Subject: Drone for sowing rice in rows

Our cooperative sows wet paddies for its members. Ground machines bog down, and broadcast seed drifts and gets eaten. We want a battery multicopter that sows coated rice in rows. Our own workshop would build 50 a year for our crews and keep them running.

It should sow four rows 300 mm apart in one pass, at 40 kg a hectare and 5 m/s, from about 1.5 m up. The seed must end up in the mud, not on it. Grains are up to 10 mm long and 6 mm thick. One filling is 9.5 kg, and a battery should last 7 minutes.

It must use our packs: 44.4 V, 800 Wh, 6.5 kg, 180 x 122 mm in plan and 283 mm tall without the handle. They hang from a rim 235.5 mm above the base, and their contacts face down. A loaded hover may draw 4.9 kW. One person must swap packs and refill seed without tools.

Take-off mass is 45 kg at most, with full thrust at least 1.6 times the loaded weight. Ready for transport, it must fit a truck bed 1.4 m wide. Crews set it down hard: allow 1.5 times its weight on two feet. Expect rain, thrown mud and seed dust.

Please keep four of our rotary atomisers fitted in the rotors' downwash, so that a spray kit can follow. Each is 12 V, 20 W and 110 g, and is held by two M3 screws 28 mm apart.

We aim for 11,000 euros a drone in parts and outside work, and at most 10,000 euros of tooling for the whole project.

The workshop has benches, hand tools, a drill press and a test stand. Regional job shops supply it with castings, machined and sheet-metal parts, mouldings, printed parts, composites, rubber, springs, wiring and populated circuit boards.

The designer's answer:

**What the field asks in numbers**

1. *Seed flow.* Four rows 300 mm apart cover 1.2 m. At 5 m/s that is 6 m² a second, and 40 kg/ha makes it 24 g/s, or 6 g/s a row. A 9.5 kg filling lasts 6.6 minutes, so one battery should outlast one filling.

2. *Weight.* The budget is 28.5 kg with battery, or 38 kg with seed. My sum of the pieces comes nearer 30.7 kg, so I size lift and landing at a round 40 kg. Hover then needs 40 × 9.81 / 4 = 98 N a rotor. A hard set-down puts 40 × 9.81 × 1.5 / 2 = 294 N on one foot.

**Lift that fits a 1.4 m truck bed**

3. *Four rotors, not six.* Six rotors in a ring 1.4 m wide over the pods leave room for propellers of about 680 mm, or 2.18 m² of disc. Four 915 mm propellers on a 1,560 mm diagonal give 2.63 m². Six would need about 10 % more hover power, and two more motors and controllers. The price is that four rotors cannot lose one and stay up. So the flight board holds it inside a set fence, at most 10 m up and at 8 m/s, and stops all rotors when one fails. With 1 s to notice the failure, it can fly on for 8 × (1 + √(2 × 10 / 9.81)) = 19 m as it falls, so the crew stays 30 m outside the fence, and keeps everyone else there too, until the rotors stand still. A trial over empty ground must prove fence and cut-out before a crew flies it.

4. *Folding blades, fixed arms.* Over the spinning tips the drone is 1,103 + 915 = 2,018 mm wide. Each blade folds 90° about an 8 mm bolt. With the blades turned inward, the pod guards set the width at about 1.28 m, so the arms need no hinges.

5. *Motors.* A direct-drive outrunner gives 5.5 N m continuously and 9 N m for 10 s. The rear pair hovers at about 5.2 N m, an estimate. Full thrust is 180 N a rotor, and 4 × 180 / (40 × 9.81) = 1.83. The lift runs through the shaft, a screw and a washer into a 6001 bearing, which rests on a shoulder of the stator carrier.

**Arms and frame at this price**

6. *Aluminium, not carbon.* Carbon tubes and plates would be lighter and stiffer, but the price aim decides for 6061-T6, unless the hover power forces the change. The arm is a 40 mm tube with a 1.5 mm wall. Full thrust acts 528 mm from the seat's face: 180 × 528 / 1,683 mm³ = 56 MPa, about a fifth of yield.

7. *Two plates with seats between.* Four milled seats, 50 mm high, stand between 2.5 mm plates. An arm's moment of 180 N × 0.56 m = 101 N m becomes a couple of 1.9 kN in the plates. Slackening the seat, removing a key screw and disconnecting the leads frees an arm for repair.

8. *Resonance.* An arm's stiffness is 3EI/L³ = 47 N/mm. With about 2 kg at its end it rings near 24 Hz. An unladen hover turns at about 33 Hz, so the resonance is crossed mainly in starting and stopping. Carbon tubes, if they come, must be no stiffer than these: at twice the stiffness they would ring at 24 × √2 = 34 Hz, in hover.

**Getting seed to four rows**

9. *Two hoppers, not one.* The outer rows lie 450 mm off centre. A chute at 45° from a central meter would need 450 mm of drop, but only 334 mm lies between meter and nozzle. So each side has its own hopper, with a meter at x = ±302 mm that feeds two chutes. Both hoppers stand at mid-length, so their seed loads the front and rear rotors alike.

10. *Row spacing.* The nozzles stand at 165 and 439 mm from the centre. Each chute tilts 4° either way in its fork. From 1.5 m up, about half a degree puts the rows at 150 and 450 mm.

11. *Metering.* A 40 mm wheel has a ring of nine round-bottomed flutes for each chute. It delivers 11.6 cm³, or about 6.4 g, a turn into each, so 24 g/s needs 56 rpm; the geared stepper reaches 70. A brush wipes the wheel, and the barrel behind it is open, so no edge shears a grain.

**Beating the downwash**

12. *Thrown, not dropped.* The wake under a rotor reaches about 2 × √(98 / (2 × 1.2 × 0.66)) = 16 m/s. Seed dropped from 1.5 m arrives at 5 m/s and would scatter. An air jet would have to speed up air as well as seed. Two 40 mm rubber tyres at 9,000 rpm have a rim speed of 19 m/s, and 6 g/s takes only 0.006 × 19² / 2 = 1.1 W from two 30 W motors.

13. *No throat.* The seed way is 20 mm square from neck to nozzle, and the tyres span it. They stand 3.5 mm apart on sprung carriers and part for thicker grains.

**Battery in the tail**

14. With the seed amidships, the pack goes behind it. It drops in from above and hangs by its rim on the upper plate. The funnelled bay narrows its play from 6.5 to 0.5 mm a side before the contacts meet. A quarter-turn button locks it. This place loads the rear rotors more than the front ones.

**Standing in mud**

15. *Legs.* Bent strips of 5052-H32, 40 × 6 mm, take the set-down. The front knee bends most: 294 N × 73 mm / 240 mm³ = 89 MPa, and about 98 MPa with the side load, against a yield of about 190. The upper bends also twist, at the rear by 294 N × 137 mm = 40 N m. Alone, a 5 mm strip would see about 130 MPa of shear there, above its yield of about 110. At 6 mm it is 40,300 / (0.30 × 40 × 6²) = 93 MPa. The frame plate behind the flange and the crossbar between the rear feet relieve it further, and a drop test must prove the legs. A 12 mm foam pad lies under each foot.

16. *Electronics bay.* The plates, side panels and bulkheads close the electronics bay but for 0.5 mm gaps round the seeder rails, which still need seals, and its deck cover and avionics hood sit on foam gaskets. Meters, hoppers and launchers plug in through IP67 sockets with different pole counts. The flight board swings on gel mounts: 110 g on 2 N/mm gives 21 Hz, under the 33 to 38 Hz of hover.

17. *Leads.* Each arm's supply and signal leads run inside the tube through a grommet. The launcher looms are tied under the chutes, with slack at the pivots.

**Making 50 a year**

- *Nylon pieces:* there are 26 different ones. Injection moulds for them would break the tooling limit, so they are laser-sintered PA12, which allows ducts and bosses in one piece.
- *Hoppers:* rotationally moulded HDPE, 3 mm thick. The shape is symmetrical fore and aft, so one mould serves both sides and only the drilling differs.
- *Plates, stays and carriers:* laser-cut sheet. Legs are cut and then bent, with an inside radius of 10 mm at 6 mm thickness.
- *Seats, clamps and hubs:* milled. Shafts, bells and stator carriers are turned, with bearing seats bored in one chucking.
- *Tubes and rails:* sawn and drilled in jigs.
- *Bought:* motor cores, blades, controllers, steppers, bearings, radar, receiver, sockets and fasteners.

**Assembly and service**

1. Fit converter, rails, panels, bulkheads and battery guide to the lower plate.
2. Set the arm seats, then the upper plate with its boards, and drop in the arm bolts.
3. Build each arm on the bench, slide it in to its stop, key it, and bolt its leg beneath.
4. Fit power board, nose, hood and deck cover.
5. Fit the meters, then the hoppers, canopy and tail cover.
6. Hang the chutes with their launchers and plug in the leads.
7. Fit feet, crossbar, propellers and battery, then weigh each row's output.

**Check against the brief**

- *Four rows at 300 mm:* the chutes can be set to it; scatter in the rotors' wake is to be tested.
- *40 kg/ha at 5 m/s:* met on wheel volume, at 56 of 70 rpm. The stepper's torque falls to less than half at full speed, so it is to be tested with dusty seed.
- *Seed in the mud:* missed with grains thinner than 3.5 mm, which can pass the tyres ungripped, and to be tested with the rest. Thicker tyres must bring the gap below the thinnest coated grain, which is to be measured, as the motors have only 43.5 − 41 = 2.5 mm between them; thick grains then need a crush test, which must also show that the tyres still draw them in.
- *Grain size:* the flutes, 10.5 mm wide and 7.5 mm deep, and the 20 mm ways suit 10 × 6 mm; jamming is to be tested.
- *9.5 kg of seed:* not shown yet, as the sum passes by only 2 % on an assumed density and slope. At the 0.55 kg a litre that the meter is reckoned with, each hopper must take 4.75 / 0.55 = 8.64 litres as poured. Hoppers 30 mm lower would hold about 7.7 litres each, or 8.5 kg together. The 30 mm add 611 cm² × 3 cm = 1.8 litres, which makes 9.5. Seed that lies at 38° leaves about 0.7 litre hollow under the shoulder, so both take 2 × 8.8 × 0.55 = 9.7 kg. Denser seed must be weighed in, at 4.75 kg a hopper: at 0.7 kg a litre, full hoppers would carry 2 × 8.8 × 0.7 = 12.3 kg, and the rear motors would need 5.2 × 43 / 40 = 5.6 N m, above their 5.5. A litre of coated seed must be weighed, and its slope measured, before the mould is made, and the hoppers made taller if they fall short.
- *7 minutes:* 800 Wh × 0.8 / 4.9 kW = 7.8 minutes. At 40 kg, with 89 % from motor and controller, the hover takes 4.7 / 0.89 = 5.3 kW, which leaves 7.2 minutes without the seeder. For 7 minutes, seeder and electronics may take only 800 × 0.8 × 60 / 7 − 5,300 = 186 W. Their draw must be measured, and the flight is to be tested.
- *4.9 kW hover:* missed at 40 kg, by my estimate. Ideal power is 3.1 kW, so propeller, motor and controller must together reach 63 %, but the estimated torque already means about 4.7 kW at the shafts, so motor and controller alone would have to reach 4.7 / 4.9 = 96 %. The drone must shed 2.2 kg. Carbon for the 3.2 kg of aluminium tubes and plates saves only 3.2 × (1 − 1.6 / 2.7) = 1.3 kg, at a price to be worked out, so other pieces must give the rest: the shafts then take 4.7 × (38 / 40)^1.5 = 4.35 kW, and motor and controller must reach 89 %. That is high, so the stand must show it, or more weight must go.
- *Customer's pack:* fits, in a bay of 181 × 123 mm, with its base 387.5 − 235.5 = 152 mm above the ground.
- *Swap and refill without tools:* met, as one hand turns the pack's button or lifts a lid's latch.
- *45 kg take-off:* met, at 38 to 40 kg.
- *Thrust 1.6:* 1.83 calculated, for 10 s; to be tested on the stand.
- *1.4 m truck bed:* met, at about 1.28 m with blades folded inward; a hook-and-loop strap round each arm and its folded blades, meant for the drone's kit but not in the model yet, must hold them there on the road.
- *Hard set-down:* met by calculation, and to be proved in a drop test. The front knee stays 1.9 times under yield, and the upper bends 110 / 93 = 1.18 times, even without the support of plate and crossbar.
- *Rain, mud and dust:* to be tested, once the gaps round the rails are sealed.
- *Atomisers:* met, one under each pod on two M3 screws 28 mm apart, with 2 A at 12 V for its 20 / 12 = 1.7 A.
- *Price and tooling:* not costed. Aluminium structure, sintered covers and the single hopper mould serve them, but quotes for all parts, outside work and tooling must be added up before release.

Two weak spots stay open. The rear motors' 5 % torque reserve in a loaded hover rests on an estimate: a heat run on the stand must confirm it, or the motors must grow. The arm resonance below hover speed must be measured on a finished arm, and the tube changed if it lies near 33 Hz. Still to be cured are a hover power above 4.9 kW, the mass above budget, and a tyre gap that is too wide for thin grains.

The drone modelled here still lacks the thicker tyres, the rail seals, the blade straps and the savings in weight. Please build none before the tyre gap is put right. The weight can come down during the trials.

design.py (build123d, millimetres) builds the pieces and their assembly, and ends with product, the parts list, where each made piece names the folder of its shop programs. Its other words: bodies: what moves as one, the first standing still; joins: how the copies of a body hold; joints: a tree, each at 0 in the pose drawn; stops: copies that meet at the end of a range; followers: pushed along until they touch; springs: their two ends; cables: drawn only; order: each copy with the way it comes from, and how far; show: about six seconds of the product at work; carries: the load of its use; yearly: how many are made in a year; spec: the ratings, loads, sizes and flows of such a product; drives: what moves each axis; tools: tool points with their payload; balances: it walks, flies, swims or balances. Part 1 of 5:

FILE: design.py
"""Rice-sowing quadcopter: four rotors, two hoppers with meters, and four chutes that shoot the seed into the mud."""
import math
from functools import cache

from build123d import *


# ---------------------------------------------------------------- general
WALL = 2  # sintered covers
CLEAR = {3: 3.4, 4: 4.5, 5: 5.5, 6: 6.6}  # clearance holes by screw size
PILOT, BOSS_D, WELL_D = 2.3, 8, 6.6  # for the 2.9 thread-forming screws
LEAD_IN = 0.6  # chamfer at the mouth of a seat
ACCESS_D, ADJUST = 8, 3  # a driver's way to a hidden screw; the travel of a slotted bracket
GASKET_T, GASKET_GAP, GASKET_W, GASKET_STOP_D, LIP_T = 3, 2, 7, 7, 3  # closed-cell foam under a lid's lip, squeezed until the screw bosses stand on the deck
FAR = 1000

# ---------------------------------------------------------------- arms: a pod's origin is on its rotor axis, at the bell's rim; x points outward
DIAGONAL, MOTOR_Z, ARM_ANGLE = 1560, 390, 40
SPAN = DIAGONAL / 2 / math.sqrt(2)
TUBE_D, TUBE_WALL, TUBE_Z = 40, 1.5, -30
TUBE_FROM, TUBE_TO, TUBE_PORT_D, TUBE_KEY_D = -595, 33, 20, 4.2
CLAMP_T, CLAMP_W, CLAMP_H, CLAMP_GAP, CLAMP_R, CLAMP_PITCH = 12, 62, 25, 0.5, 2, 51
SEAT_X, SEAT_BORE, SEAT_WAIST, SEAT_WAIST_R, SEAT_SLIT = -560, 40.1, 46, 11, 1.5  # the arm's seat in the frame
GROMMET_L, GROMMET_LIP, ARM_LEADS = 6, 2, [(4.8, -4, -3), (4.8, 4, -3), (3, 0, 6)]  # seals the inner end of a tube round its leads: diameter, y, z
KEY_D, KEY_L = 4, 8  # dowel that keeps a tube from turning
POD_CLAMPS = (-CLAMP_PITCH / 2, CLAMP_PITCH / 2)
MOTOR_BOLTS = [(x, y) for x in POD_CLAMPS for y in POD_CLAMPS]
TUBE_KEYS = (POD_CLAMPS[1], SEAT_X)

# ---------------------------------------------------------------- rotor motor: outrunner with 24 slots and 28 magnets
BELL_D, BELL_H, BELL_R = 98, 45, 4
BELL_BORE, BELL_NECK, BELL_TOP, VENT_D, VENTS = 95.5, 90.6, 6, 16, 6
STATOR_D, STATOR_BORE, STATOR_Z, STATOR_H, SLOTS = 85, 40, 8, 22, 24
TOOTH_W, WINDING_W = 4.2, 7.1  # a tooth bare, and over its coil
MAGNET_Z, MAGNET_H, AIR_GAP, POLES = STATOR_Z - 1, STATOR_H + 2, 0.5, 28
FLANGE_D, FLANGE_Z, FLANGE_T, SHOULDER_D, CARRIER_TOP = 82, TUBE_Z + CLAMP_H, 6, 46, 34
LOWER_BEARING, UPPER_BEARING, UPPER_Z = (12, 28, 8), (12, 24, 6), 26  # 6001 and 6901
RELIEF_D, LIP_D, CLIP_GROOVE_D, CLIP_GROOVE_W = 24.6, 20.5, 29.4, 1.3  # groove for DIN 472 28
SHAFT_D, SHAFT_SEAT_D, SHAFT_HEAD_D, SHAFT_HEAD_H, SHAFT_END, SHAFT_THREAD = 12, 15, 20, 3, 0.5, 12
PHASE_Y, PHASE_D, STATOR_PRESS, SHAFT_PRESS, BEARING_PRESS = 31, 13, 0.05, 0.04, 0.01
UPPER_FLOAT = 0.3  # room between the top bearing and the carrier's lip
LIFT_WASHER = (5.3, 15, 1.2)  # DIN 9021 M5
SPACER_COLLAR = (RELIEF_D - 0.6, 7, 11)  # centres the spacer until the shaft is in: diameter, from, to

# ---------------------------------------------------------------- propeller, 36 inch, folding
PROP_D, HINGE_X, HUB_W, EAR_T, CAP_T, PROP_ANGLE = 915, 35, 32, 6, 3, 80
ROOT_W, ROOT_T, ROOT_PLAY, ROOT_L, PIVOT_D, FOLD = 26, 6.8, 0.2, 30, 8, 90
SHIM_D, SHIM_T, PIVOT_SINK = 24, 1, 4  # the blade bolt's shoulder is sunk in the ear
HUB_H, BLOCK_X = EAR_T + ROOT_T + ROOT_PLAY + 2 * SHIM_T, HINGE_X - ROOT_W / 2 - 0.1
HUB_SCREWS = [(x, y) for x in (-13, 13) for y in (-10, 10)]
# from the hinge, chord, thickness, pitch angle
BLADE = [(24, 24, 6, 0), (55, 34, 7, 7), (100, 64, 8, 18), (150, 76, 7, 16), (230, 66, 5.5, 12), (320, 50, 4, 9), (390, 35, 2.8, 7), (PROP_D / 2 - HINGE_X, 16, 1.8, 6)]
AEROFOIL = [(0.6, 0), (0.3, 0.3), (-0.1, 0.55), (-0.33, 0.33), (-0.4, 0), (-0.33, -0.27), (-0.1, -0.4), (0.3, -0.2), (0.6, -0.12)]

# ---------------------------------------------------------------- pod
POD_R, POD_TOP, POD_SPLIT, POD_BOTTOM, POD_BAND = 60, -1, -58, -92, (-14, -44)
POD_TOP_R, POD_SPLIT_R, POD_BOTTOM_R, BOWL_BELLY = 51, 54.5, 27, (44, -76)
NECK = [(-45, 27), (-62, 26), (-96, 22)]  # along the arm, radius
LENS_W, LENS_Z, LENS_T, LENS_SINK = 40, (-41, -15), 1.6, 1
GUARD_PLAN = [(22, 50), (22, 59), (56, 67), (76, 46), (71, 18)]
GUARD_SIDE = [(40, -8), (58, -10), (90, -25), (90, -47), (58, -57), (40, -58)]
GUARD_SCREWS, GUARD_SEAT = [(-13, -32), (13, -32)], 61
TRAY_T, TRAY_W, TRAY_Z, TRAY_EAR_R = 2, 64, TUBE_Z - CLAMP_H, 4.5
POD_SCREW_R, POD_SCREW_Z, POD_MOUTH_D = 47, -61, 94
POD_SLOTS, POD_SLOT_R, POD_SLOT_W = 18, (29, 39), 3  # the bell draws air in here, over the controller's fins and the coils
ESC, ESC_FINS, ESC_SCREWS = (70, 38, 16), (12, 6), [(-13, 0), (13, 0)]  # fins: number, height
ESC_PLUG, ESC_PLUG_NOSE, ESC_PLUG_GRIP, ESC_PLUG_Z, TRAY_NOTCH = (24, 19, 9), (20, 8, 6), 0.04, 5.5, (26, 22)  # notch: width, from y
ATOMISER_D, ATOMISER_END, DISC_D, DISC_Z, HOSE_X = 38, -142, 60, -151, -27
ATOMISER_SCREWS = [(0, -14), (0, 14)]

PLATE_T = 2.5
FLOOR_Z, CEILING_Z = MOTOR_Z + TUBE_Z - CLAMP_H, MOTOR_Z + TUBE_Z + CLAMP_H
BELLY_Z, DECK_Z = FLOOR_Z - PLATE_T, CEILING_Z + PLATE_T
BODY_W, TAIL_Y, TAIL_W = 124, 386, 112  # half widths
PLATE = [(104, -300), (132, -262), (132, -240), (174, -189), (BODY_W, -138), (BODY_W, 138), (174, 189), (BODY_W + 6, 242), (TAIL_W, TAIL_Y)]
WINDOWS = [(0, 122, 150, 84), (0, -101, 140, 30), (-52, -173, 16, 34), (52, -173, 16, 34)]  # in the upper plate, under the sealed lids: x, y, width, length
BULKHEAD_Y, BULKHEAD_PORT, BULKHEAD_SCREWS = 214, 30, [(-14, 209), (14, 209)]
PANEL_X, PANEL_L, PANEL_SCREWS = 115, 272, (-105, 0, 105)
TAIL_FROM, TAIL_SCREWS = 244, [(-112, 262), (112, 262), (-60, 376), (0, 376), (60, 376)]
RAIL, RAIL_WALL, RAIL_R, RAIL_Y, RAIL_L, RAIL_BOLT_X = 20, 1.5, 2, 58, 510, 100  # seeder rails and skids

# ---------------------------------------------------------------- nose, canopy and covers
COVER_Z, NOSE_END = 435, -130
NOSE_FRONT = [(86, 302), (136, 274), (160, 289), (160, 377), (110, 440)]  # x, z
NOSE_PLAN = [(80, -440), (160, -388), (160, -262), (126, NOSE_END), (126, -100)]
NOSE_SIDE = [(-450, 260), (-450, 359), (-412, 389), (-290, COVER_Z), (-90, COVER_Z), (-90, 260)]  # y, z
NOSE_CUT = [(-304, 260), (-262, FLOOR_Z), (-262, DECK_Z), (NOSE_END, DECK_Z), (NOSE_END, 450), (0, 450), (0, 260)]
SCOOP_Y, SCOOP = -442, [(80, 309), (139, 281), (154, 292), (154, 382), (122, 385), (80, 360)]
INTAKE_Y, INTAKE = -356, [(127, 299), (140, 290), (152, 298), (152, 370), (140, 371), (127, 368)]
FILTER_T, GILL = 3, (131, -352, 7, 46)  # foam in the intakes; slot in each shoulder
HATCH_W, HATCH_Y = 156, -385
NOSE_SCREWS = [(x, y) for x in (-92, 92) for y in (-281, -146)]
CANOPY_SCREWS = [(x, y) for x in (-88, 88) for y in (-250, -176)]
# y, half width, foot, crown
CANOPY = [(-446, 126, 352, 372), (-400, 123, 384, 412), (-350, 120, 402, 444), (-295, 116, 422, 471), (-240, 113, 428, 486), (-185, 111, 428, 487), (-132, 108, 428, 468)]
CANOPY_ARCH = [(1, 0), (0.97, 0.22), (0.91, 0.55), (0.83, 0.8), (0.7, 0.95), (0.5, 0.99), (0.25, 1)]  # parts of the half width and the rise
COVER = [(BODY_W, DECK_Z - 10), (BODY_W, 404), (100, COVER_Z)]  # x, z
COVER_SEAM, COVER_LUG_T, TUB_CORNER = 172, 3, (94, 136)  # the sealed part of the deck cover ends inboard of the arm bolts
PORT_D, PORT_NUT, PORT_FLANGE, PLUG_THREAD, PLUG_D, PLUG_L = 18, (22, 3), (22, 9), (16, 7), 19, 34  # round connectors M16 in panel holes M18
PORT_Z, PORT_Y, PORT_BOSS = 406, (-40, -68), (60, 421)  # for meter and hopper; their flat on the cover: length, top
COAX_AT, COAX_D, COAX_HEX, COAX_RISE = (48, 197), 6.35, 9.5, 10  # SMA feed-through
HOOD, HOOD_LIP, HOOD_Y, HOOD_PITCH, HOOD_PORT_D, HOOD_PORT_Z = (120, 138, 46), (152, 150), -206, (134, 96), 10, 424  # over flight board and receiver
GROMMET_T = 1.5
RADAR, RADAR_AT, RADAR_SCREWS = (184, 92, 32), (0, -384, 264), [(x, y) for x in (-45, 45) for y in (12, 36)]
MAST_AT, MAST_D, MAST_BORE, MAST_Z, MAST_TOP, MAST_THREAD = (90, 364), 10, 5, 400, 630, 14
WHIP_D, WHIP_L, HELIX_D, HELIX_L, COAX_X = 10, 284, 27, 56, 36

# ---------------------------------------------------------------- battery, 12 cells, 800 Wh
BATTERY_W, BATTERY_D, BATTERY_Y, BATTERY_Z = 180, 122, 279, 162
BATTERY_PLAY, BATTERY_RIM, BATTERY_R = 0.5, 6, 8
BATTERY_LUGS, BATTERY_CHAMFER, FUNNEL_Z = (80, 50), 3, 405  # the rim's length at the ends and at the sides; the bay narrows down to FUNNEL_Z
SOCKET, SOCKET_Y, SOCKET_PIN_X, SOCKET_SCREW_X, SOCKET_GAP = (68, 20, 16), 197, 11, 28.5, 1
# diameter, length, taper, places: the guide pins enter first, then the poles, then the data pins
SOCKET_PINS = [(6, 19, 2, [(-25, 0), (25, 0)]), (7, 12, 1, [(-SOCKET_PIN_X, 0), (SOCKET_PIN_X, 0)]), (2, 8, 0.5, [(0, y) for y in (-5, 0, 5)])]
SOCKET_PAD, SOCKET_PAD_SQUEEZE, SOCKET_SLOT, SOCKET_BUSH = 2, 0.4, (42, 14), (4, 8)  # the socket floats on rubber, which also lines the slot for its leads
GUIDE_Z, GUIDE_WALL, GUIDE_RIB, GUIDE_RIBS, GUIDE_ROWS = 224, 2.5, 7, (-78, -35, 35, 78), (240, 276)
GUIDE_PLATE, GUIDE_DUCT = (176, 86, 1.5), (12, 50)
GUIDE_BOLTS, GUIDE_LUG_T = [(x, y) for x in (-103, 103) for y in (244, 316)], 5
BUTTON_Y, BUTTON_REACH, BUTTON_R, BUTTON_T, BUTTON_PIN, BUTTON_RING, BUTTON_OPEN = 360, 22, 8, 6.4, (6, 8), (6, 2), 90
DETENT_X, DETENT_BALL, DETENT_DIMPLE = 13, 6, 4.5
DETENT_D, DETENT_WIRE, DETENT_COILS, DETENT_FREE, DETENT_L = 5.5, 0.7, 9, 19, 14  # presses the ball with 10 N
DETENT_Z = COVER_Z - math.sqrt(DETENT_BALL ** 2 - DETENT_DIMPLE ** 2) / 2
DETENT_FLOOR = DETENT_Z - math.sqrt(DETENT_BALL ** 2 - (DETENT_D - 2 * DETENT_WIRE) ** 2) / 2 - DETENT_L  # the ball sits in the spring's end

# ---------------------------------------------------------------- landing gear
LEG_T, LEG_W, LEG_R = 6, 40, 10
FOOT, FOOT_X, FOOT_R, FOOT_WALL, CHEEK_T = (82, 70, 114), 253, 13, 2.5, 1.5
FOOT_BOLTS, FOOT_SCREW_X, SOLE, SOLE_SCREW = (26, 98), 28, (76, 28), 19
PAD_T, PAD_R = 12, 4  # a foam pad under each foot takes the landing
FRONT_BEND_Y, THIGH_SLOPE, SHIN_SLOPE, FRONT_THIGH, FRONT_X = 244, 60, 110, 86, (140, 211, FOOT_X)
REAR_BEND_Y, REAR_SLOPE, REAR_X = 137, 85, (116, FOOT_X)
LEG_PAD_GROW, LEG_PAD_HOLE = 1.3, 34
CROSSBAR, CROSSBAR_Z, CROSSBAR_SCREWS = (470, 37, 3), 68, (-9, 9)
SKID_END = 14  # beyond its bolt

# ---------------------------------------------------------------- hopper, on the right; the left one is its mirror image
HOPPER_TOP, THROAT_Z, HOPPER_Y, HOPPER_X, HOPPER_R, HOPPER_WALL = 662, 428, 135, (22, 320), 9, 3
HOPPER_PLAN = [(HOPPER_X[0], 66), (76, HOPPER_Y), (182, HOPPER_Y), (HOPPER_X[1], 42)]
HOPPER_SLOPE, HOPPER_FACET = [(HOPPER_X[0], 599), (236, 440)], [(HOPPER_Y, 552), (34, 440)]
THROAT, THROAT_X, THROAT_PLAY, MOUTH_TOP = (84, 68), 278, 1, 439
THROAT_SCREWS, THROAT_SEAT, THROAT_HOLE = [(x, 434) for x in (-20, 20)], 41, 5
LID_X, LID_H, COLLAR_INSET, SHOULDER_R, LID_OPEN = 206, 14, 5, 2.5, 105
HINGE_OUT, HINGE_SPAN, HINGE_LUG, PIN_BORE = 8, (92, 172), 10, 4.35
HINGE_FOOT, HINGE_SCREW_Z, LID_TAIL, LID_RIB, LID_RIB_PITCH = 600, 626, 24, (4, 8), 26
LATCH_X, LATCH_W, LATCH_LUG, LATCH_OUT, LATCH_Z, LATCH_L, LATCH_OPEN = 109, 38, 11, 5, 667, 48, 35
LATCH_GAP, LATCH_FRONT = 0.3, 6.5
# a torsion spring in the knuckle holds the latch shut with 5 N at its tip
COIL_D, COIL_WIRE, COIL_PITCH, COIL_TURNS, COIL_PRELOAD, COIL_LEGS, COIL_LEG_ANGLES = 7.5, 1.4, 1.55, 12, 100, (12, 6), (35, 5)
CATCH_Z, BRACKET_T, KEEPER_SCREW_Z, BRACKET_PITCH = 626, 3, 639, 30
LEVEL, LEVEL_ALONG, LEVEL_Z, LEVEL_SCREWS = (36, 42, 28), 86, 633, [(-25, -12), (-25, 12)]
REED_X, REED_Z, REED_SCREWS, MAGNET_SEAT = 160, 652, [(-10.5, 0), (10.5, 0)], 6.1
LID_MAGNET, LID_MAGNET_AT, MAGNET_BOSS = (6, 8), (-HOPPER_Y - 3.5, HOPPER_TOP + 6), 10  # lies over the lid switch, parallel to its reed
STAY_FOOT, STAY_HEAD, STAY_W, STAY_T, STAY_LUG_T = (92, 446), (140, 496), 20, 3, 8
CLIP_W, CLIP_H, CLIP_BASE, CLIP_FLOOR = 18, 9.5, 4, 1.5

# ---------------------------------------------------------------- meter: its origin is the middle of the wheel; x points outward
METER_X, METER_Z = 302, 386
WHEEL_D, WHEEL_L = 40, 70
FLUTES, FLUTE_W, FLUTE_DEPTH, FLUTE_L, FLUTE_X = 9, 10.5, 7.5, 20, 21  # for coated rice, up to 10 long and 6 thick
WHEEL_SCREW_R, WHEEL_MAGNET_R, BEARING_GLUE = 15.5, 15.5, 0.04
BARREL_D, BARREL_BORE, BARREL_X, CHAMBER_X, CAP_END, CAP_SCREW_Y = 56, WHEEL_D + 1, (-50, 42), 36, 49, 30
METER_BEARING, BEARING_X, FELT = (8, 22, 7), 40, (8, 18, 2)  # 608
LANTERN_X, LANTERN_SCREWS = -80, [(y, z) for y in (-27, 27) for z in (-10, 10)]
COUPLING_D, COUPLING_X, COUPLING_BORE, COUPLING_SCREW_X, AXLE_END = 18, (-76, -52), 15, -69, 51
E_GROOVE_D, E_GROOVE_W, END_FLOAT = 6, 0.75, 0.4  # DIN 6799 6
MOTOR_PLATE, GEARBOX_PCD, GEARBOX_PILOT, GEARBOX_HOLE, GEARBOX_FLAT = (66, 38, 3), 28, 22, 3.2, 3.5  # NEMA 17 planetary gearbox
OUTLET, BRUSH_Z, BRUSH_SEAT, BRUSH_SCREW_X = (22, 24), 16, 34, 37.5
SPILL_Y, SPILL_KNEE = 31, -14  # behind the brush the barrel is open, so no edge can shear a seed
EAR_H, EAR_BOLTS = 8, (-72, -57)  # on the rails
FORK_Y, FORK_T, FORK_W, FORK_DROP, FORK_PLAY = 22, 5, 33, 20, 0.2
PIVOT_WASHER, DISC_SPRING = (5.3, 10, 1), (5.2, 12, 0.6, 0.7)  # DIN 2093: bore, diameter, thickness, and height when pressed from 0.95 with 550 N

# ---------------------------------------------------------------- chute: its origin is its pivot; x points the way it leans
PIVOT_X, PIVOT_Z, SWING, SWING_LUG = 33, 347, 4, (16, 8)
CHUTE_X, CHUTE_TOP, CHUTE_KNEE, CHUTE_SLOPE, CHUTE_W, CHUTE_DEPTH = -8, 8, -62, 45, 36, 30
TIP_X, SLEEVE_FROM, CHUTE_END, SLEEVE_W, TIE_LUG, SLEEVE_BOLT = 104, 88, 118, 44, 53, (95, 28)
HEAD_Z, HEAD_OUT, LOOM_EYES, LOOM_EYE, ELBOW_FLUTE = (-58, -25), 17, (72, 128), (10, 6.5, 5), ((100, 156), (9, 17), 0.8)  # eye: length, height, width; flute: along, off, depth
LAUNCH_Z, NECK_Z, NECK_PLAY, COLUMN, NOZZLE_Z = -247, (40, 56), 0.25, (34, 30), -48
NECK_SCREWS = [(x, 48) for x in (-13.5, 13.5)]

# ---------------------------------------------------------------- launcher: its origin lies between the two wheels
TYRE_D, TYRE_BORE, TYRE_W, NIP, NIP_GIVE = 40, 32, 20, 3.5, 3
WHEEL_Y = (TYRE_D + NIP) / 2
SPINDLE_D, HUB_BOSS_D, HUB_BOSS_L, HUB_DISH = 5, 14, 6, (26, 12)
CARRIER_T, CARRIER_R, CARRIER_PIVOT, CARRIER_GUIDE, CARRIER_POST, CARRIER_SWING = 3, 20.5, 32, -28, -38, 5
CARRIER_EAR, CARRIER_PIN_D, CARRIER_EYE_D, SPINNER_SCREW = 6.5, 5, 5.05, 12.5
CARRIER_PIN_L = CARRIER_T + 0.5  # a pin's shoulder, with the carrier's end play
SPINNER_D, SPINNER_L, SPINNER_BASE = 41, 41, 9
SEED_WAY = TYRE_W  # square, and as wide as the tyres from the neck to the nozzle
SPRING_D, SPRING_WIRE, SPRING_COILS, SPRING_FREE = 6, 0.6, 36, 32
POST_D, POST_L = 4, 7  # anchors of the spring
SPRING_L = 2 * WHEEL_Y - POST_D
SENSOR_Z, VIBRATOR_Z = -43, 31

# ---------------------------------------------------------------- electronics
BOARD_T, POWER_T, STANDOFF_H = 1.6, 2.4, 10
DAMPER_D, DAMPER_H, DAMPER_THREAD, GYRO_PLATE_T, GYRO_SPACER = 12, 12, 4.5, 5, (3.2, 6, 6)  # 110 g on 2 N/mm swing at 21 Hz, under the rotors' 37 Hz
FLIGHT_Z = DECK_Z + DAMPER_H + GYRO_PLATE_T + GYRO_SPACER[2]
POWER_BOARD, POWER_Y, POWER_HOLES = (140, 76), 122, (130, 66)
SEEDER_BOARD, SEEDER_Y, SEEDER_HOLES = (130, 84), -30, (120, 74)
FLIGHT_BOARD, FLIGHT_Y, FLIGHT_HOLES = (84, 70), -232, (74, 60)
ARM_PLUGS, ARM_PLUG_PITCH, AVIONICS_PLUG = [(-22, -7), (22, -7), (-22, 9), (22, 9)], 11, (-50, -33)
CONVERTER_PLUG, LAUNCH_PLUGS = (0, -33), [(-24, -33), (24, -33)]
TERMINAL_X, TERMINAL_Y = (12, 28), 27  # two for each pole of the battery
TERMINAL_PINS, TERMINAL_PIN_D = [(2.54 * i, 2.54 * j) for i in range(-2, 3) for j in range(-2, 3)], 1.5  # REDCUBE press-fit M6
ROTOR_PLUGS, RECEIVER_PLUG, RADAR_PLUG = [(-14, 28), (14, 28), (-26, 28), (26, 28)], (0, 28), (0, -28)
FLIGHT_SUPPLY, FLIGHT_LINK, BATTERY_LINK = (-35, 0), (35, 0), (35, 14)
SEEDER_SUPPLY, SEEDER_LINK, THROTTLE_PLUG = (0, -35), (32, -36), (38, 36)
STEPPER_PLUG, CHUTE_PLUG, HOPPER_PLUG = (58, 20), (58, 1), (58, -19)  # on each side of the seeder board
CONVERTER, CONVERTER_Y, CONVERTER_SCREW_X = (74, 54, 22), -120, 28
RECEIVER, RECEIVER_Y, RECEIVER_SCREWS = (80, 44, 16), -162, [(-30, -12), (30, -12)]
QUAD_ESC, QUAD_ESC_AT, QUAD_ESC_SCREWS = (46, 44, 12), (42, 48), [(-15, -8), (15, -8)]


# ================================================================ helpers
UP, DOWN, FORE, AFT, OUT, IN = (0, 0, 1), (0, 0, -1), (0, -1, 0), (0, 1, 0), (1, 0, 0), (-1, 0, 0)
STANDING = (Align.CENTER, Align.CENTER, Align.MIN)
CUT, KEEP = Mode.SUBTRACT, Mode.INTERSECT


def sin(degrees):
    return math.sin(math.radians(degrees))


def cos(degrees):
    return math.cos(math.radians(degrees))


def at(point, z=UP, x=None):
    """A place with its z axis along z."""
    return Plane(origin=point, z_dir=z, x_dir=x).location


def both_sides(half):
    """A closed outline from its right half."""
    return [*half, *[(-x, y) for x, y in reversed(half)]]


def corners(size):
    return [(i * size[0] / 2, j * size[1] / 2) for i in (-1, 1) for j in (-1, 1)]


def level(z):
    return Plane.XY.offset(z)


def across(y):
    """The plane of x and z at y; its normal points forward."""
    return Plane.XZ.offset(-y)


def lengthwise(x):
    """The plane of y and z at x."""
    return Plane.YZ.offset(x)


def outline(points, radius=0, inset=0, plane=Plane.XY):
    """A polygon, drawn in by inset, with rounded corners."""
    with BuildSketch() as sketch:
        Polygon(*points, align=None)
        if inset:
            offset(amount=-inset, kind=Kind.INTERSECTION)
        if radius:
            fillet(sketch.vertices(), radius)
    return plane * sketch.sketch


def oblong(x, y, radius=0, plane=Plane.XY):
    """A rectangle over the ranges x and y."""
    return outline([(x[0], y[0]), (x[1], y[0]), (x[1], y[1]), (x[0], y[1])], radius, plane=plane)


def about(middle, size):
    return middle - size / 2, middle + size / 2


def discs(d, centres, plane=Plane.XY):
    with BuildSketch() as sketch:
        with Locations(*centres):
            Circle(d / 2)
    return plane * sketch.sketch


def slots(d, centres, plane):
    """Upright slots that let a bracket be set."""
    with BuildSketch() as sketch:
        with Locations(*centres):
            SlotCenterToCenter(ADJUST, d, rotation=90)
    return plane * sketch.sketch


def block(x, y, z, radius=0, mode=Mode.ADD):
    """A box over three ranges, with rounded upright edges."""
    extrude(oblong(sorted(x), sorted(y), radius, level(min(z))), abs(z[1] - z[0]), dir=UP, mode=mode)


def posts(d, centres, plane, length, mode=Mode.ADD):
    """Round bosses or holes from a plane along its normal."""
    extrude(discs(d, centres, plane), length, dir=plane.z_dir, mode=mode)


def spun(profile, axis=Axis.Z, mode=Mode.ADD):
    """A profile of (radius, height) revolved about z, or of (x, radius) about x."""
    revolve(outline(profile, plane=Plane.XZ), axis, mode=mode)


def seat(d, plane, depth):
    """A bore with a lead-in, going in from a plane against its normal."""
    revolve(plane * outline([(0, 0), (d / 2 + LEAD_IN, 0), (d / 2, -LEAD_IN), (d / 2, -depth), (0, -depth)], plane=Plane.XZ), Axis(plane.origin, plane.z_dir), mode=CUT)


def ring(bore, d, height):
    with BuildPart() as part:
        Cylinder(d / 2, height, align=STANDING)
        Hole(bore / 2)
    return part.part


def gasket(plan, screws):
    """A foam frame inside a lid's outline, with an eye round each screw boss."""
    with BuildPart() as part:
        with BuildSketch():
            add(outline(plan, 5, 0.5))
            add(outline(plan, 3, 0.5 + GASKET_W), mode=CUT)
            add(discs(GASKET_STOP_D + 8, screws))
            add(discs(GASKET_STOP_D + 0.4, screws), mode=CUT)
        extrude(amount=GASKET_T)
    return part.part


def mirrored(shape, plane=Plane.YZ):
    with BuildPart() as part:
        add(shape)
        mirror(about=plane, mode=Mode.REPLACE)
    return part.part


def spot(place, point=(0, 0, 0)):
    return tuple(round(v, 3) for v in (place * Pos(*point)).position)


def way(place, direction):
    return tuple(round(v, 5) for v in (place * Pos(*direction)).position - place.position)


# ================================================================ places of the units
ARMS = [Pos(i * SPAN, j * SPAN, MOTOR_Z) * Rot(0, 0, math.degrees(math.atan2(j * sin(ARM_ANGLE), i * cos(ARM_ANGLE)))) for j in (-1, 1) for i in (-1, 1)]
SPIN = (-1, 1, 1, -1)  # neighbours turn opposite ways
ROTORS = [Pos(arm.position) * Rot(0, 0, math.copysign(PROP_ANGLE, arm.position.X * arm.position.Y)) for arm in ARMS]
BLADES = [Rot(0, 0, turn) * Pos(HINGE_X, 0, BELL_H + EAR_T + SHIM_T) for turn in (0, 180)]
SEATS = [arm * Pos(SEAT_X, 0, TUBE_Z) for arm in ARMS]
ROOT_BOLTS = [spot(place, (x, y, 0))[:2] for place in SEATS for x, y in MOTOR_BOLTS]
ROOT_KEYS = [spot(place)[:2] for place in SEATS]
SIDES = (-1, 1)
METERS = [Pos(side * METER_X, 0, METER_Z) * Rot(0, 0, 90 - 90 * side) for side in SIDES]
CHUTES = [meter * Rot(0, 0, turn) * Pos(PIVOT_X, 0, PIVOT_Z - METER_Z) for meter in METERS for turn in (0, 180)]
LAUNCHERS = [chute * Pos(TIP_X, 0, LAUNCH_Z) for chute in CHUTES]
# a carrier's z runs along its motor's shaft, from the face that lies on the launcher; its y points up
CARRIERS = [launcher * at((-COLUMN[0] / 2, side * WHEEL_Y, 0), OUT, AFT) for launcher in LAUNCHERS for side in SIDES]


# ================================================================ standard parts
def cap_screw(d, length):
    """ISO 4762."""
    with BuildPart() as part:
        Cylinder({3: 5.5, 4: 7, 5: 8.5}[d] / 2, d, align=STANDING)
        chamfer(part.edges().sort_by(Axis.Z)[-1], d / 10)
        posts(d, [(0, 0)], level(0), -length)
        with BuildSketch(level(d)):
            RegularPolygon(0.4 * d, 6, major_radius=False)
        extrude(amount=-0.55 * d, mode=CUT)
    return part.part


def button_screw(d, length):
    """ISO 7380."""
    with BuildPart() as part:
        spun([(0, -length), (d / 2, -length), (d / 2, 0), (0.95 * d, 0), (0.95 * d, 0.1 * d), (0.75 * d, 0.36 * d), (0.4 * d, 0.55 * d), (0, 0.55 * d)])
        with BuildSketch(level(0.55 * d)):
            RegularPolygon(0.31 * d, 6, major_radius=False)
        extrude(amount=-0.35 * d, mode=CUT)
    return part.part


def tapping_screw(length, d=2.9):
    """Pan head, thread-forming."""
    with BuildPart() as part:
        spun([(0, -length), (0.1 * d, -length), (d / 2, 0.8 * d - length), (d / 2, 0), (0.95 * d, 0), (0.95 * d, 0.48 * d), (0.62 * d, 0.83 * d), (0, 0.83 * d)])
        with BuildSketch(level(0.83 * d)):
            Rectangle(d, 0.25 * d)
            Rectangle(0.25 * d, d)
        extrude(amount=-0.4 * d, mode=CUT)
    return part.part


def shoulder_screw(d, length, thread, thread_length, head_d, head_h):
    with BuildPart() as part:
        end = -length - thread_length
        spun([(0, end), (thread / 2, end), (thread / 2, -length), (d / 2 - 0.02, -length), (d / 2 - 0.02, 0), (head_d / 2, 0), (head_d / 2, head_h), (0, head_h)])
        with BuildSketch(level(head_h)):
            RegularPolygon(d / 4, 6, major_radius=False)
        extrude(amount=-0.6 * head_h, mode=CUT)
    return part.part


def set_screw(d, length):
    """ISO 4026."""
    with BuildPart() as part:
        spun([(0, -length), (0.38 * d, -length), (d / 2, 0.12 * d - length), (d / 2, 0), (0, 0)])
        with BuildSketch():
            RegularPolygon(d / 4, 6, major_radius=False)
        extrude(amount=-d / 2, mode=CUT)
    return part.part


def hex_nut(d, flats, height, collar=0):
    """ISO 4035; with a collar, ISO 10511."""
    with BuildPart() as part:
        with BuildSketch():
            RegularPolygon(flats / 2, 6, major_radius=False)
        extrude(amount=height)
        Cylinder(0.46 * flats, height + collar, align=STANDING)
        Hole(d / 2)
    return part.part


def insert(d, length):
    """Brass heat-set insert."""
    with BuildPart() as part:
        spun([(d / 2, 0), (d / 2 + 0.5, 0), (d / 2 + 0.5, -length), (d / 2, -length)])
    return part.part


def clinch_nut(d):
    """Self-clinching nut M3 or M4."""
    shank, body, height = {3: (4.2, 6.3, 1.5), 4: (5.4, 7.9, 2)}[d]
    with BuildPart() as part:
        spun([(d / 2, -0.9), (shank / 2, -0.9), (shank / 2, 0), (body / 2, 0), (body / 2, height), (d / 2, height)])
    return part.part


def disc_spring():
    """DIN 2093, as pressed; its inner edge lies at z = 0."""
    bore, d, thickness, height = DISC_SPRING
    with BuildPart() as part:
        spun([(bore / 2, 0), (bore / 2 + 0.5, 0), (d / 2, height - thickness), (d / 2, height), (d / 2 - 0.5, height), (bore / 2, thickness)])
    return part.part


def ball(d):
    with BuildPart() as part:
        Sphere(d / 2)
    return part.part


def grommet(bore, d, wall):
    """In a hole d of a wall whose outer face is z = 0; without a bore it is a blanking plug."""
    with BuildPart() as part:
        spun([(bore / 2, -wall - 1), (d / 2 - 0.5, -wall - 1), (d / 2, -wall), (d / 2, 0), (d / 2 + 2, 0), (d / 2 + 1.5, GROMMET_T), (bore / 2, GROMMET_T)])
    return part.part


def panel_socket():
    """Round socket; its flange, with an O-ring, lies on the wall at z = 0."""
    with BuildPart() as part:
        spun([(0, -14), (PORT_D / 2 - 2, -14), (PORT_D / 2 - 2, -8), (PORT_D / 2, -8), (PORT_D / 2, 0), (PORT_FLANGE[0] / 2, 0), (PORT_FLANGE[0] / 2, PORT_FLANGE[1]), (0, PORT_FLANGE[1])])
        posts(PLUG_THREAD[0], [(0, 0)], level(PORT_FLANGE[1]), -PLUG_THREAD[1] - 1, CUT)
    return part.part


def cable_plug():
    """Keyed round plug; its coupling ring seats at z = 0."""
    r, thread = PLUG_D / 2, PLUG_THREAD[0] / 2
    with BuildPart() as part:
        spun([(0, -PLUG_THREAD[1]), (thread, -PLUG_THREAD[1]), (thread, 0), (r, 0), (r, 11), (r - 1, 12), (r - 1, PLUG_L - 8), (r - 2, PLUG_L), (0, PLUG_L)])
    return part.part


def coax_socket():
    """SMA feed-through; its hexagon, with an O-ring, lies on the plate at z = 0."""
    with BuildPart() as part:
        with BuildSketch():
            RegularPolygon(COAX_HEX / 2, 6, major_radius=False)
        extrude(amount=3)
        Cylinder(COAX_D / 2, 2 * COAX_RISE)
    return part.part


def dowel(d, length):
    """ISO 2338."""
    with BuildPart() as part:
        Cylinder(d / 2, length, align=STANDING)
        chamfer(part.edges().filter_by(GeomType.CIRCLE), 0.3)
    return part.part


def o_ring(bore, cord):
    with BuildPart() as part:
        Torus((bore + cord) / 2, cord / 2)
    return part.part


def inner_ring(bore, d, width):
    return ring(bore, bore + 0.32 * (d - bore), width)


def outer_ring(bore, d, width):
    return ring(bore + 0.32 * (d - bore) + 0.6, d, width)


def open_ring(bore, d, thickness, gap):
    """A circlip or an E-clip; it opens toward +x."""
    with BuildPart() as part:
        add(ring(bore, d, thickness))
        block((0, d), about(0, gap), (0, thickness), mode=CUT)
    return part.part


def module(size, radius, screws):
    """A potted electronic unit with cooling ribs, and M3 holes in its underside."""
    with BuildPart() as part:
        block(about(0, size[0]), about(0, size[1]), (0, size[2]), radius)
        with Locations((0, 0, size[2])):
            with GridLocations(size[0] / 5, 0, 4, 1):
                Box(2, size[1] - 10, 3, mode=CUT)
        posts(3, screws, level(0), 7, CUT)
    return part.part


# ================================================================ arms and rotor motors
def make_arm_tube():
    with BuildPart() as part:
        posts(TUBE_D, [(0, 0)], lengthwise(TUBE_FROM), TUBE_TO - TUBE_FROM)
        posts(TUBE_D - 2 * TUBE_WALL, [(0, 0)], lengthwise(TUBE_FROM), TUBE_TO - TUBE_FROM, CUT)
        posts(TUBE_PORT_D, [(0, 0)], across(0), TUBE_D, CUT)  # the leads leave here
        posts(TUBE_KEY_D, [(x, 0) for x in TUBE_KEYS], level(0), -TUBE_D, CUT)
    return part.part


def make_arm_grommet():
    """Its tapered lip leads the tube into the seat, and seals on the bulkhead."""
    bore = TUBE_D / 2 - TUBE_WALL
    with BuildPart() as part:
        spun([(0, -GROMMET_LIP), (bore, -GROMMET_LIP), (TUBE_D / 2, 0), (bore, 0), (bore, GROMMET_L - 1), (bore - 1, GROMMET_L), (0, GROMMET_L)])
        for d, y, z in ARM_LEADS:
            posts(d, [(y, z)], level(-GROMMET_LIP), GROMMET_LIP + GROMMET_L, CUT)
    return part.part


def clamp_outline():
    with BuildSketch() as sketch:
        add(oblong(about(0, CLAMP_W), (CLAMP_GAP, CLAMP_H), CLAMP_R))
        Circle(TUBE_D / 2, mode=CUT)
        fillet([v for v in sketch.vertices() if abs(v.X) < TUBE_D / 2], 0.6)
    return sketch.sketch


def make_tube_clamp():
    """Half of a split clamp; the tube runs along z."""
    with BuildPart() as part:
        extrude(clamp_outline(), CLAMP_T / 2, both=True)
        posts(CLEAR[4], [(x, 0) for x in POD_CLAMPS], across(CLAMP_H), CLAMP_H, CUT)
        posts(KEY_D, [(0, 0)], across(CLAMP_H), CLAMP_H, CUT)
    return part.part


def arm_seat_outline():
    with BuildSketch() as sketch:
        RectangleRounded(CLAMP_PITCH + CLAMP_T, CLAMP_W, CLAMP_R)
        with Locations(*[(0, side * (SEAT_WAIST + CLAMP_W) / 2) for side in SIDES]):
            RectangleRounded(CLAMP_PITCH - CLAMP_T, CLAMP_W, SEAT_WAIST_R, mode=CUT)
    return sketch.sketch


def make_arm_seat():
    """The frame's bolts draw its slit shut on the tube; a screw through its floor keys the tube."""
    with BuildPart() as part:
        extrude(arm_seat_outline(), CLAMP_H, both=True)
        posts(SEAT_BORE, [(0, 0)], lengthwise(-CLAMP_W), 2 * CLAMP_W, CUT)
        block(about(0, FAR), (0, FAR), about(0, SEAT_SLIT), mode=CUT)
        posts(CLEAR[4], MOTOR_BOLTS, level(-CLAMP_H), 2 * CLAMP_H, CUT)
        posts(4, [(0, 0)], level(0), -CLAMP_H, CUT)
    return part.part


CARRIER_OUTSIDE = [(STATOR_BORE / 2 - 0.8, CARRIER_TOP), ((STATOR_BORE + STATOR_PRESS) / 2, CARRIER_TOP - 2), ((STATOR_BORE + STATOR_PRESS) / 2, STATOR_Z), (SHOULDER_D / 2, STATOR_Z),
                   (SHOULDER_D / 2, FLANGE_Z + FLANGE_T), (FLANGE_D / 2, FLANGE_Z + FLANGE_T), (FLANGE_D / 2, FLANGE_Z)]
LOWER_SEAT, UPPER_SEAT = (LOWER_BEARING[1] - BEARING_PRESS) / 2, (UPPER_BEARING[1] + BEARING_GLUE) / 2
LIP_Z = UPPER_Z + UPPER_BEARING[2] + UPPER_FLOAT
CARRIER_INSIDE = [(LOWER_SEAT + LEAD_IN, FLANGE_Z), (LOWER_SEAT, FLANGE_Z + LEAD_IN), (LOWER_SEAT, LOWER_BEARING[2]), (RELIEF_D / 2, LOWER_BEARING[2]),
                  (RELIEF_D / 2, UPPER_Z - 1), (UPPER_SEAT, UPPER_Z), (UPPER_SEAT, LIP_Z), (LIP_D / 2, LIP_Z), (LIP_D / 2, CARRIER_TOP)]


def make_stator_carrier():
    """The lower bearing puts the lift into its shoulder. The top one slides to its place as the lift screw is tightened, and retaining compound sets it there."""
    with BuildPart() as part:
        spun(CARRIER_OUTSIDE + CARRIER_INSIDE)
        posts(CLIP_GROOVE_D, [(0, 0)], level(0), -CLIP_GROOVE_W, CUT)
        posts(4, MOTOR_BOLTS, level(FLANGE_Z), FLANGE_T, CUT)
        posts(PHASE_D, [(0, side * PHASE_Y) for side in SIDES], level(FLANGE_Z), FLANGE_T, CUT)
    return part.part


def make_stator():
    with BuildPart() as part:
        with BuildSketch(level(STATOR_Z)):
            Circle(STATOR_D / 2)
            Circle(STATOR_D / 2 - 2, mode=CUT)
            with PolarLocations(STATOR_D / 2, SLOTS, 180 / SLOTS):
                Rectangle(8, 2, mode=CUT)
            Circle(STATOR_BORE / 2 + 6)
            with PolarLocations(STATOR_D / 2 - 9.5, SLOTS):
                Rectangle(17, TOOTH_W)
            Circle(STATOR_BORE / 2, mode=CUT)
        extrude(amount=STATOR_H)
        with BuildSketch(level(STATOR_Z - 4)):  # coils
            with PolarLocations(STATOR_D / 2 - 9, SLOTS):
                Rectangle(11, WINDING_W)
        extrude(amount=STATOR_H + 8)
    return part.part


def make_magnet_ring():
    with BuildPart() as part:
        with BuildSketch(level(MAGNET_Z)):
            Circle(BELL_BORE / 2 - 0.03)
            Circle(BELL_NECK / 2, mode=CUT)
            with PolarLocations(STATOR_D / 2 + AIR_GAP + 1.4, POLES):
                Rectangle(2.8, 7.5)
        extrude(amount=MAGNET_H)
    return part.part


BELL_INSIDE = [(BELL_BORE / 2 + 0.5, 0), (BELL_BORE / 2, 0.5), (BELL_BORE / 2, MAGNET_Z + MAGNET_H), (BELL_NECK / 2, MAGNET_Z + MAGNET_H), (BELL_NECK / 2, BELL_H - BELL_TOP),
               (SHAFT_SEAT_D / 2, BELL_H - BELL_TOP), (SHAFT_SEAT_D / 2, BELL_H)]
BELL_VENTS = [(HINGE_X * cos(k * 360 / VENTS), HINGE_X * sin(k * 360 / VENTS)) for k in range(VENTS)]  # two take the blade bolts' lock nuts


def make_motor_bell():
    with BuildPart() as part:
        spun(BELL_INSIDE + [(BELL_D / 2, BELL_H), (BELL_D / 2, 0)])
        fillet(part.edges().group_by(Axis.Z)[-1].sort_by(SortBy.RADIUS)[-1], BELL_R)
        posts(VENT_D, BELL_VENTS, level(BELL_H), -BELL_TOP, CUT)
        posts(4, HUB_SCREWS, level(BELL_H), -BELL_TOP, CUT)
    return part.part


ROTOR_SHAFT = [(SHAFT_D / 2 - 0.5, SHAFT_END), (SHAFT_D / 2, SHAFT_END + 0.5), (SHAFT_D / 2, UPPER_Z + UPPER_BEARING[2]), (SHAFT_SEAT_D / 2 - 0.3, UPPER_Z + UPPER_BEARING[2]),
               ((SHAFT_SEAT_D + SHAFT_PRESS) / 2, UPPER_Z + UPPER_BEARING[2] + 1), ((SHAFT_SEAT_D + SHAFT_PRESS) / 2, BELL_H), (SHAFT_HEAD_D / 2 - 0.03, BELL_H), (SHAFT_HEAD_D / 2 - 0.03, BELL_H + SHAFT_HEAD_H)]


def make_rotor_shaft():
    """Its head holds the bell down and centres the propeller hub."""
    with BuildPart() as part:
        spun([(0, SHAFT_END), *ROTOR_SHAFT, (0, BELL_H + SHAFT_HEAD_H)])
        chamfer(part.edges().filter_by(GeomType.CIRCLE).sort_by(Axis.Z)[-1], LEAD_IN)
        posts(5, [(0, 0)], level(SHAFT_END), SHAFT_THREAD, CUT)
    return part.part


SPACER_BORE, SPACER_L = SHAFT_D + 0.2, UPPER_Z - LOWER_BEARING[2]
SPACER = [(SHAFT_SEAT_D / 2, SPACER_L), (SHAFT_SEAT_D / 2, SPACER_COLLAR[2]), (SPACER_COLLAR[0] / 2, SPACER_COLLAR[2]), (SPACER_COLLAR[0] / 2, SPACER_COLLAR[1]), (SHAFT_SEAT_D / 2, SPACER_COLLAR[1]), (SHAFT_SEAT_D / 2, 0)]


def make_bearing_spacer():
    with BuildPart() as part:
        spun([(SPACER_BORE / 2, SPACER_L), *SPACER, (SPACER_BORE / 2, 0)])
    return part.part


# ================================================================ propellers
HINGES = [(HINGE_X, 0), (-HINGE_X, 0)]


def hub_outline():
    with BuildSketch() as sketch:
        SlotCenterToCenter(2 * HINGE_X, HUB_W)
    return sketch.sketch


def make_prop_hub():
    """The block in the middle stops the blades when they are folded. Ear and cap both bear on a blade bolt's shoulder."""
    with BuildPart() as part:
        extrude(hub_outline(), EAR_T)
        block(about(0, 2 * BLOCK_X), about(0, HUB_W), (0, HUB_H))
        posts(SHAFT_HEAD_D, [(0, 0)], level(0), HUB_H, CUT)
        posts(CLEAR[4], HUB_SCREWS, level(0), HUB_H, CUT)
        posts(CLEAR[6], HINGES, level(0), EAR_T, CUT)
        posts(PIVOT_D, HINGES, level(EAR_T), -PIVOT_SINK, CUT)
    return part.part


def make_hub_cap():
    with BuildPart() as part:
        extrude(hub_outline(), CAP_T)
        posts(CLEAR[4], HUB_SCREWS, level(0), CAP_T, CUT)
        posts(PIVOT_D, HINGES, level(0), CAP_T, CUT)
    return part.part


def make_blade_washer():
    return ring(PIVOT_D + 0.3, SHIM_D, SHIM_T)


@cache
def make_blade_cw():
    with BuildPart() as part:
        for x, chord, thickness, pitch in BLADE:
            with BuildSketch(lengthwise(x) * Pos(0, ROOT_T / 2) * Rot(0, 0, -pitch)):
                with BuildLine():
                    skin = Spline(*[(u * chord, v * thickness) for u, v in AEROFOIL])
                    Line(skin @ 1, skin @ 0)
                make_face()
        loft()
        posts(ROOT_W, [(0, 0)], level(0), ROOT_T)
        block((0, ROOT_L), about(0, ROOT_W), (0, ROOT_T))
        posts(PIVOT_D + 0.05, [(0, 0)], level(0), ROOT_T, CUT)
    return part.part


def make_blade_ccw():
    return mirrored(make_blade_cw(), Plane.XZ)


# ================================================================ pods
POD_SCREWS = [(POD_SCREW_R * cos(t), POD_SCREW_R * sin(t)) for t in (0, 120, 240)]


def pod_profile(inset=0):
    """Half section of the shell above the split."""
    with BuildSketch(Plane.XZ) as sketch:
        with BuildLine():
            r, top = POD_R - inset, POD_TOP - inset
            Polyline((POD_SPLIT_R - inset, POD_SPLIT), (0, POD_SPLIT), (0, top), (POD_TOP_R - inset / 2, top))
            TangentArc((r, POD_BAND[0]), (POD_TOP_R - inset / 2, top), tangent=(0, 1))
            Line((r, POD_BAND[0]), (r, POD_BAND[1]))
            TangentArc((r, POD_BAND[1]), (POD_SPLIT_R - inset, POD_SPLIT), tangent=(0, -1))
        make_face()
    return sketch.sketch


def lens_form(inner_r, outer_r, grow=0):
    with BuildPart() as part:
        spun([(inner_r, LENS_Z[0] - grow), (outer_r, LENS_Z[0] - grow), (outer_r, LENS_Z[1] + grow), (inner_r, LENS_Z[1] + grow)])
        block(about(0, LENS_W + 2 * grow), (0, FAR), about(0, FAR), mode=KEEP)
    return part.part


def make_pod_shell():
    with BuildPart() as part:
        revolve(pod_profile(), Axis.Z)
        revolve(outline([(NECK[0][0], 0), *NECK, (NECK[-1][0], 0)], plane=level(TUBE_Z)), Axis((0, 0, TUBE_Z), OUT))
        revolve(pod_profile(WALL), Axis.Z, mode=CUT)
        posts(TUBE_D + 0.5, [(0, TUBE_Z)], lengthwise(0), -FAR, CUT)
        posts(POD_MOUTH_D, [(0, 0)], level(0), POD_SPLIT, CUT)
        posts(BOSS_D, POD_SCREWS, level(TRAY_Z), POD_TOP - WALL / 2 - TRAY_Z)
        posts(PILOT, POD_SCREWS, level(TRAY_Z), 13, CUT)
        posts(BOSS_D, GUARD_SCREWS, lengthwise(GUARD_SEAT), -12)
        posts(PILOT, GUARD_SCREWS, lengthwise(GUARD_SEAT), -12, CUT)
        with PolarLocations(0, 2):
            add(lens_form(POD_R - LENS_SINK, POD_R + 2, 0.3), mode=CUT)
            add(lens_form(POD_R - WALL - 1, POD_R, -3), mode=CUT)
    return part.part


def make_pod_lens():
    """Lit from inside by the speed controller's lamp."""
    return lens_form(POD_R - LENS_SINK + 0.05, POD_R - LENS_SINK + LENS_T)


def bowl_profile(inset=0):
    with BuildSketch(Plane.XZ) as sketch:
        with BuildLine():
            rim, foot = (POD_SPLIT_R - inset, POD_SPLIT), (POD_BOTTOM_R - inset / 2, POD_BOTTOM + 1.5 * inset)
            Polyline(rim, (0, POD_SPLIT), (0, foot[1]), foot)
            ThreePointArc(foot, (BOWL_BELLY[0] - 1.3 * inset, BOWL_BELLY[1]), rim)
        make_face()
    return sketch.sketch

def make_pod_bowl():
    with BuildPart() as part:
        posts(BOSS_D + 2, POD_SCREWS, level(POD_SPLIT), POD_BOTTOM - POD_SPLIT)
        revolve(bowl_profile(WALL / 2), Axis.Z, mode=KEEP)
        with BuildPart():
            revolve(bowl_profile(), Axis.Z)
            revolve(bowl_profile(WALL), Axis.Z, mode=CUT)
        posts(BOSS_D, POD_SCREWS, level(POD_SPLIT), TRAY_Z - TRAY_T - POD_SPLIT)
        posts(CLEAR[3], POD_SCREWS + ATOMISER_SCREWS, level(0), -FAR, CUT)
        posts(WELL_D, POD_SCREWS, level(POD_SCREW_Z), -FAR, CUT)
        posts(8, [(0, 0)], level(0), -FAR, CUT)  # the atomiser's lead
        with BuildSketch(level(POD_SCREW_Z)):
            with PolarLocations(sum(POD_SLOT_R) / 2, POD_SLOTS, 180 / POD_SLOTS):
                SlotOverall(POD_SLOT_R[1] - POD_SLOT_R[0], POD_SLOT_W)
        extrude(amount=-FAR, mode=CUT)
    return part.part


def guard_form(inset=0):
    plan = [*[(x, -y) for x, y in GUARD_PLAN], *reversed(GUARD_PLAN)]
    with BuildPart() as part:
        extrude(outline(plan, 4 - inset, inset), -FAR)
        revolve(outline(GUARD_SIDE, inset=inset, plane=Plane.XZ), Axis.Z, mode=KEEP)
    return part.part


def make_pod_guard():
    with BuildPart() as part:
        add(guard_form())
        add(guard_form(WALL), mode=CUT)
        posts(BOSS_D + 3, GUARD_SCREWS, lengthwise(GUARD_SEAT), 9)
        revolve(pod_profile(-0.3), Axis.Z, mode=CUT)
        posts(CLEAR[3], GUARD_SCREWS, lengthwise(0), FAR, CUT)
        posts(WELL_D, GUARD_SCREWS, lengthwise(GUARD_SEAT + 3), FAR, CUT)
    return part.part


def make_pod_tray():
    """Ties the lower clamps together, and carries the speed controller; the leads pass its notches."""
    with BuildPart() as part:
        with BuildSketch():
            RectangleRounded(TRAY_W, TRAY_W, 6)
            for x, y in POD_SCREWS:
                SlotCenterPoint((x, 0.75 * y) if y else (0.75 * x, 0), (x, y), 2 * TRAY_EAR_R)
            for side in SIDES:
                add(oblong(about(0, TRAY_NOTCH[0]), sorted((side * TRAY_NOTCH[1], side * TRAY_W)), 4), mode=CUT)
        extrude(amount=TRAY_T)
        posts(CLEAR[4], MOTOR_BOLTS, level(0), TRAY_T, CUT)
        posts(CLEAR[3], POD_SCREWS, level(0), TRAY_T, CUT)
        posts(STANDOFF_D, ESC_SCREWS, level(0), TRAY_T, CUT)  # self-clinching nuts M3
    return part.part


def make_rotor_controller():
    """Hangs from z = 0, fins down, with a socket in each flank: supply and signals at -y, phases at +y."""
    with BuildPart() as part:
        block(about(0, ESC[0]), about(0, ESC[1]), (-ESC[2], 0), 6)
        with Locations((0, 0, -ESC[2])):
            with GridLocations(ESC[0] / (ESC_FINS[0] + 1), 0, ESC_FINS[0] - 1, 1):
                Box(3, ESC[1], ESC_FINS[1], align=STANDING, mode=CUT)
        posts(BOSS_D, [(0, 0), *ESC_SCREWS], level(0), -ESC[2])
        posts(CLEAR[3], ESC_SCREWS, level(0), -ESC[2], CUT)
        for side in SIDES:
            block(about(0, ESC_PLUG_NOSE[0]), (side * ESC[1] / 2, side * (ESC[1] / 2 - ESC_PLUG_NOSE[1])), about(-ESC_PLUG_Z, ESC_PLUG_NOSE[2]), mode=CUT)
    return part.part


def controller_plug():
    """Keyed and angled; its contacts are clipped in after the leads are threaded."""
    with BuildPart() as part:
        block(about(0, ESC_PLUG[0]), (0, ESC_PLUG[1]), about(0, ESC_PLUG[2]), 2)
        block(about(0, ESC_PLUG_NOSE[0] + ESC_PLUG_GRIP), (-ESC_PLUG_NOSE[1], 0), about(0, ESC_PLUG_NOSE[2] + ESC_PLUG_GRIP))
    return part.part


def make_atomiser():
    r = ATOMISER_D / 2
    with BuildPart() as part:
        spun([(0, POD_BOTTOM), (POD_BOTTOM_R - 1, POD_BOTTOM), (POD_BOTTOM_R - 3, POD_BOTTOM - 8), (r + 1, POD_BOTTOM - 12), (r, ATOMISER_END + 2), (r - 2, ATOMISER_END), (0, ATOMISER_END)])
        for z in (POD_BOTTOM - 4, ATOMISER_END):  # unions of the feed hose
            block((HOSE_X - 5, 0), about(0, 10), (z, z + 4), 4)
        posts(3, ATOMISER_SCREWS, level(POD_BOTTOM), -7, CUT)
        posts(4.1, [(0, 0)], level(ATOMISER_END), 20, CUT)
    return part.part


def make_atomiser_disc():
    with BuildPart() as part:
        spun([(0, ATOMISER_END + 20), (2, ATOMISER_END + 20), (2, ATOMISER_END - 1), (9, ATOMISER_END - 1), (11, DISC_Z + 2), (DISC_D / 2, DISC_Z + 2), (DISC_D / 2, DISC_Z),
              (9, DISC_Z - 2), (6, DISC_Z - 7), (0, DISC_Z - 7)])
    return part.part


# ================================================================ frame
STANDOFF_D, CLINCH_D = 4.2, 5.4
PANEL_HOLES = [(side * PANEL_X, y) for side in SIDES for y in PANEL_SCREWS]
RAIL_BOLTS = [(i * RAIL_BOLT_X, j * RAIL_Y) for j in SIDES for i in SIDES]
POWER_POSTS = [(x, POWER_Y + y) for x, y in corners(POWER_HOLES)]
SEEDER_POSTS = [(x, SEEDER_Y + y) for x, y in corners(SEEDER_HOLES)]
FLIGHT_POSTS = [(x, FLIGHT_Y + y) for x, y in corners(FLIGHT_HOLES)]
CONVERTER_SCREWS = [(side * CONVERTER_SCREW_X, CONVERTER_Y) for side in SIDES]
UNIT_SCREWS = [*[(x, RECEIVER_Y + y) for x, y in RECEIVER_SCREWS], *[(side * QUAD_ESC_AT[0] + x, QUAD_ESC_AT[1] + y) for side in SIDES for x, y in QUAD_ESC_SCREWS]]
SOCKET_SCREWS = [(side * SOCKET_SCREW_X, SOCKET_Y) for side in SIDES]
COAX_HOLES = [(side * COAX_AT[0], COAX_AT[1]) for side in SIDES]
HOOD_SCREWS = [(x, HOOD_Y + y) for x, y in corners(HOOD_PITCH)]
BULKHEAD_HOLES = [(end * x, end * y) for end in SIDES for x, y in BULKHEAD_SCREWS]


def battery_outline(grow, plane=Plane.XY):
    return oblong(about(0, BATTERY_W + 2 * grow), about(BATTERY_Y, BATTERY_D + 2 * grow), BATTERY_R + grow, plane)
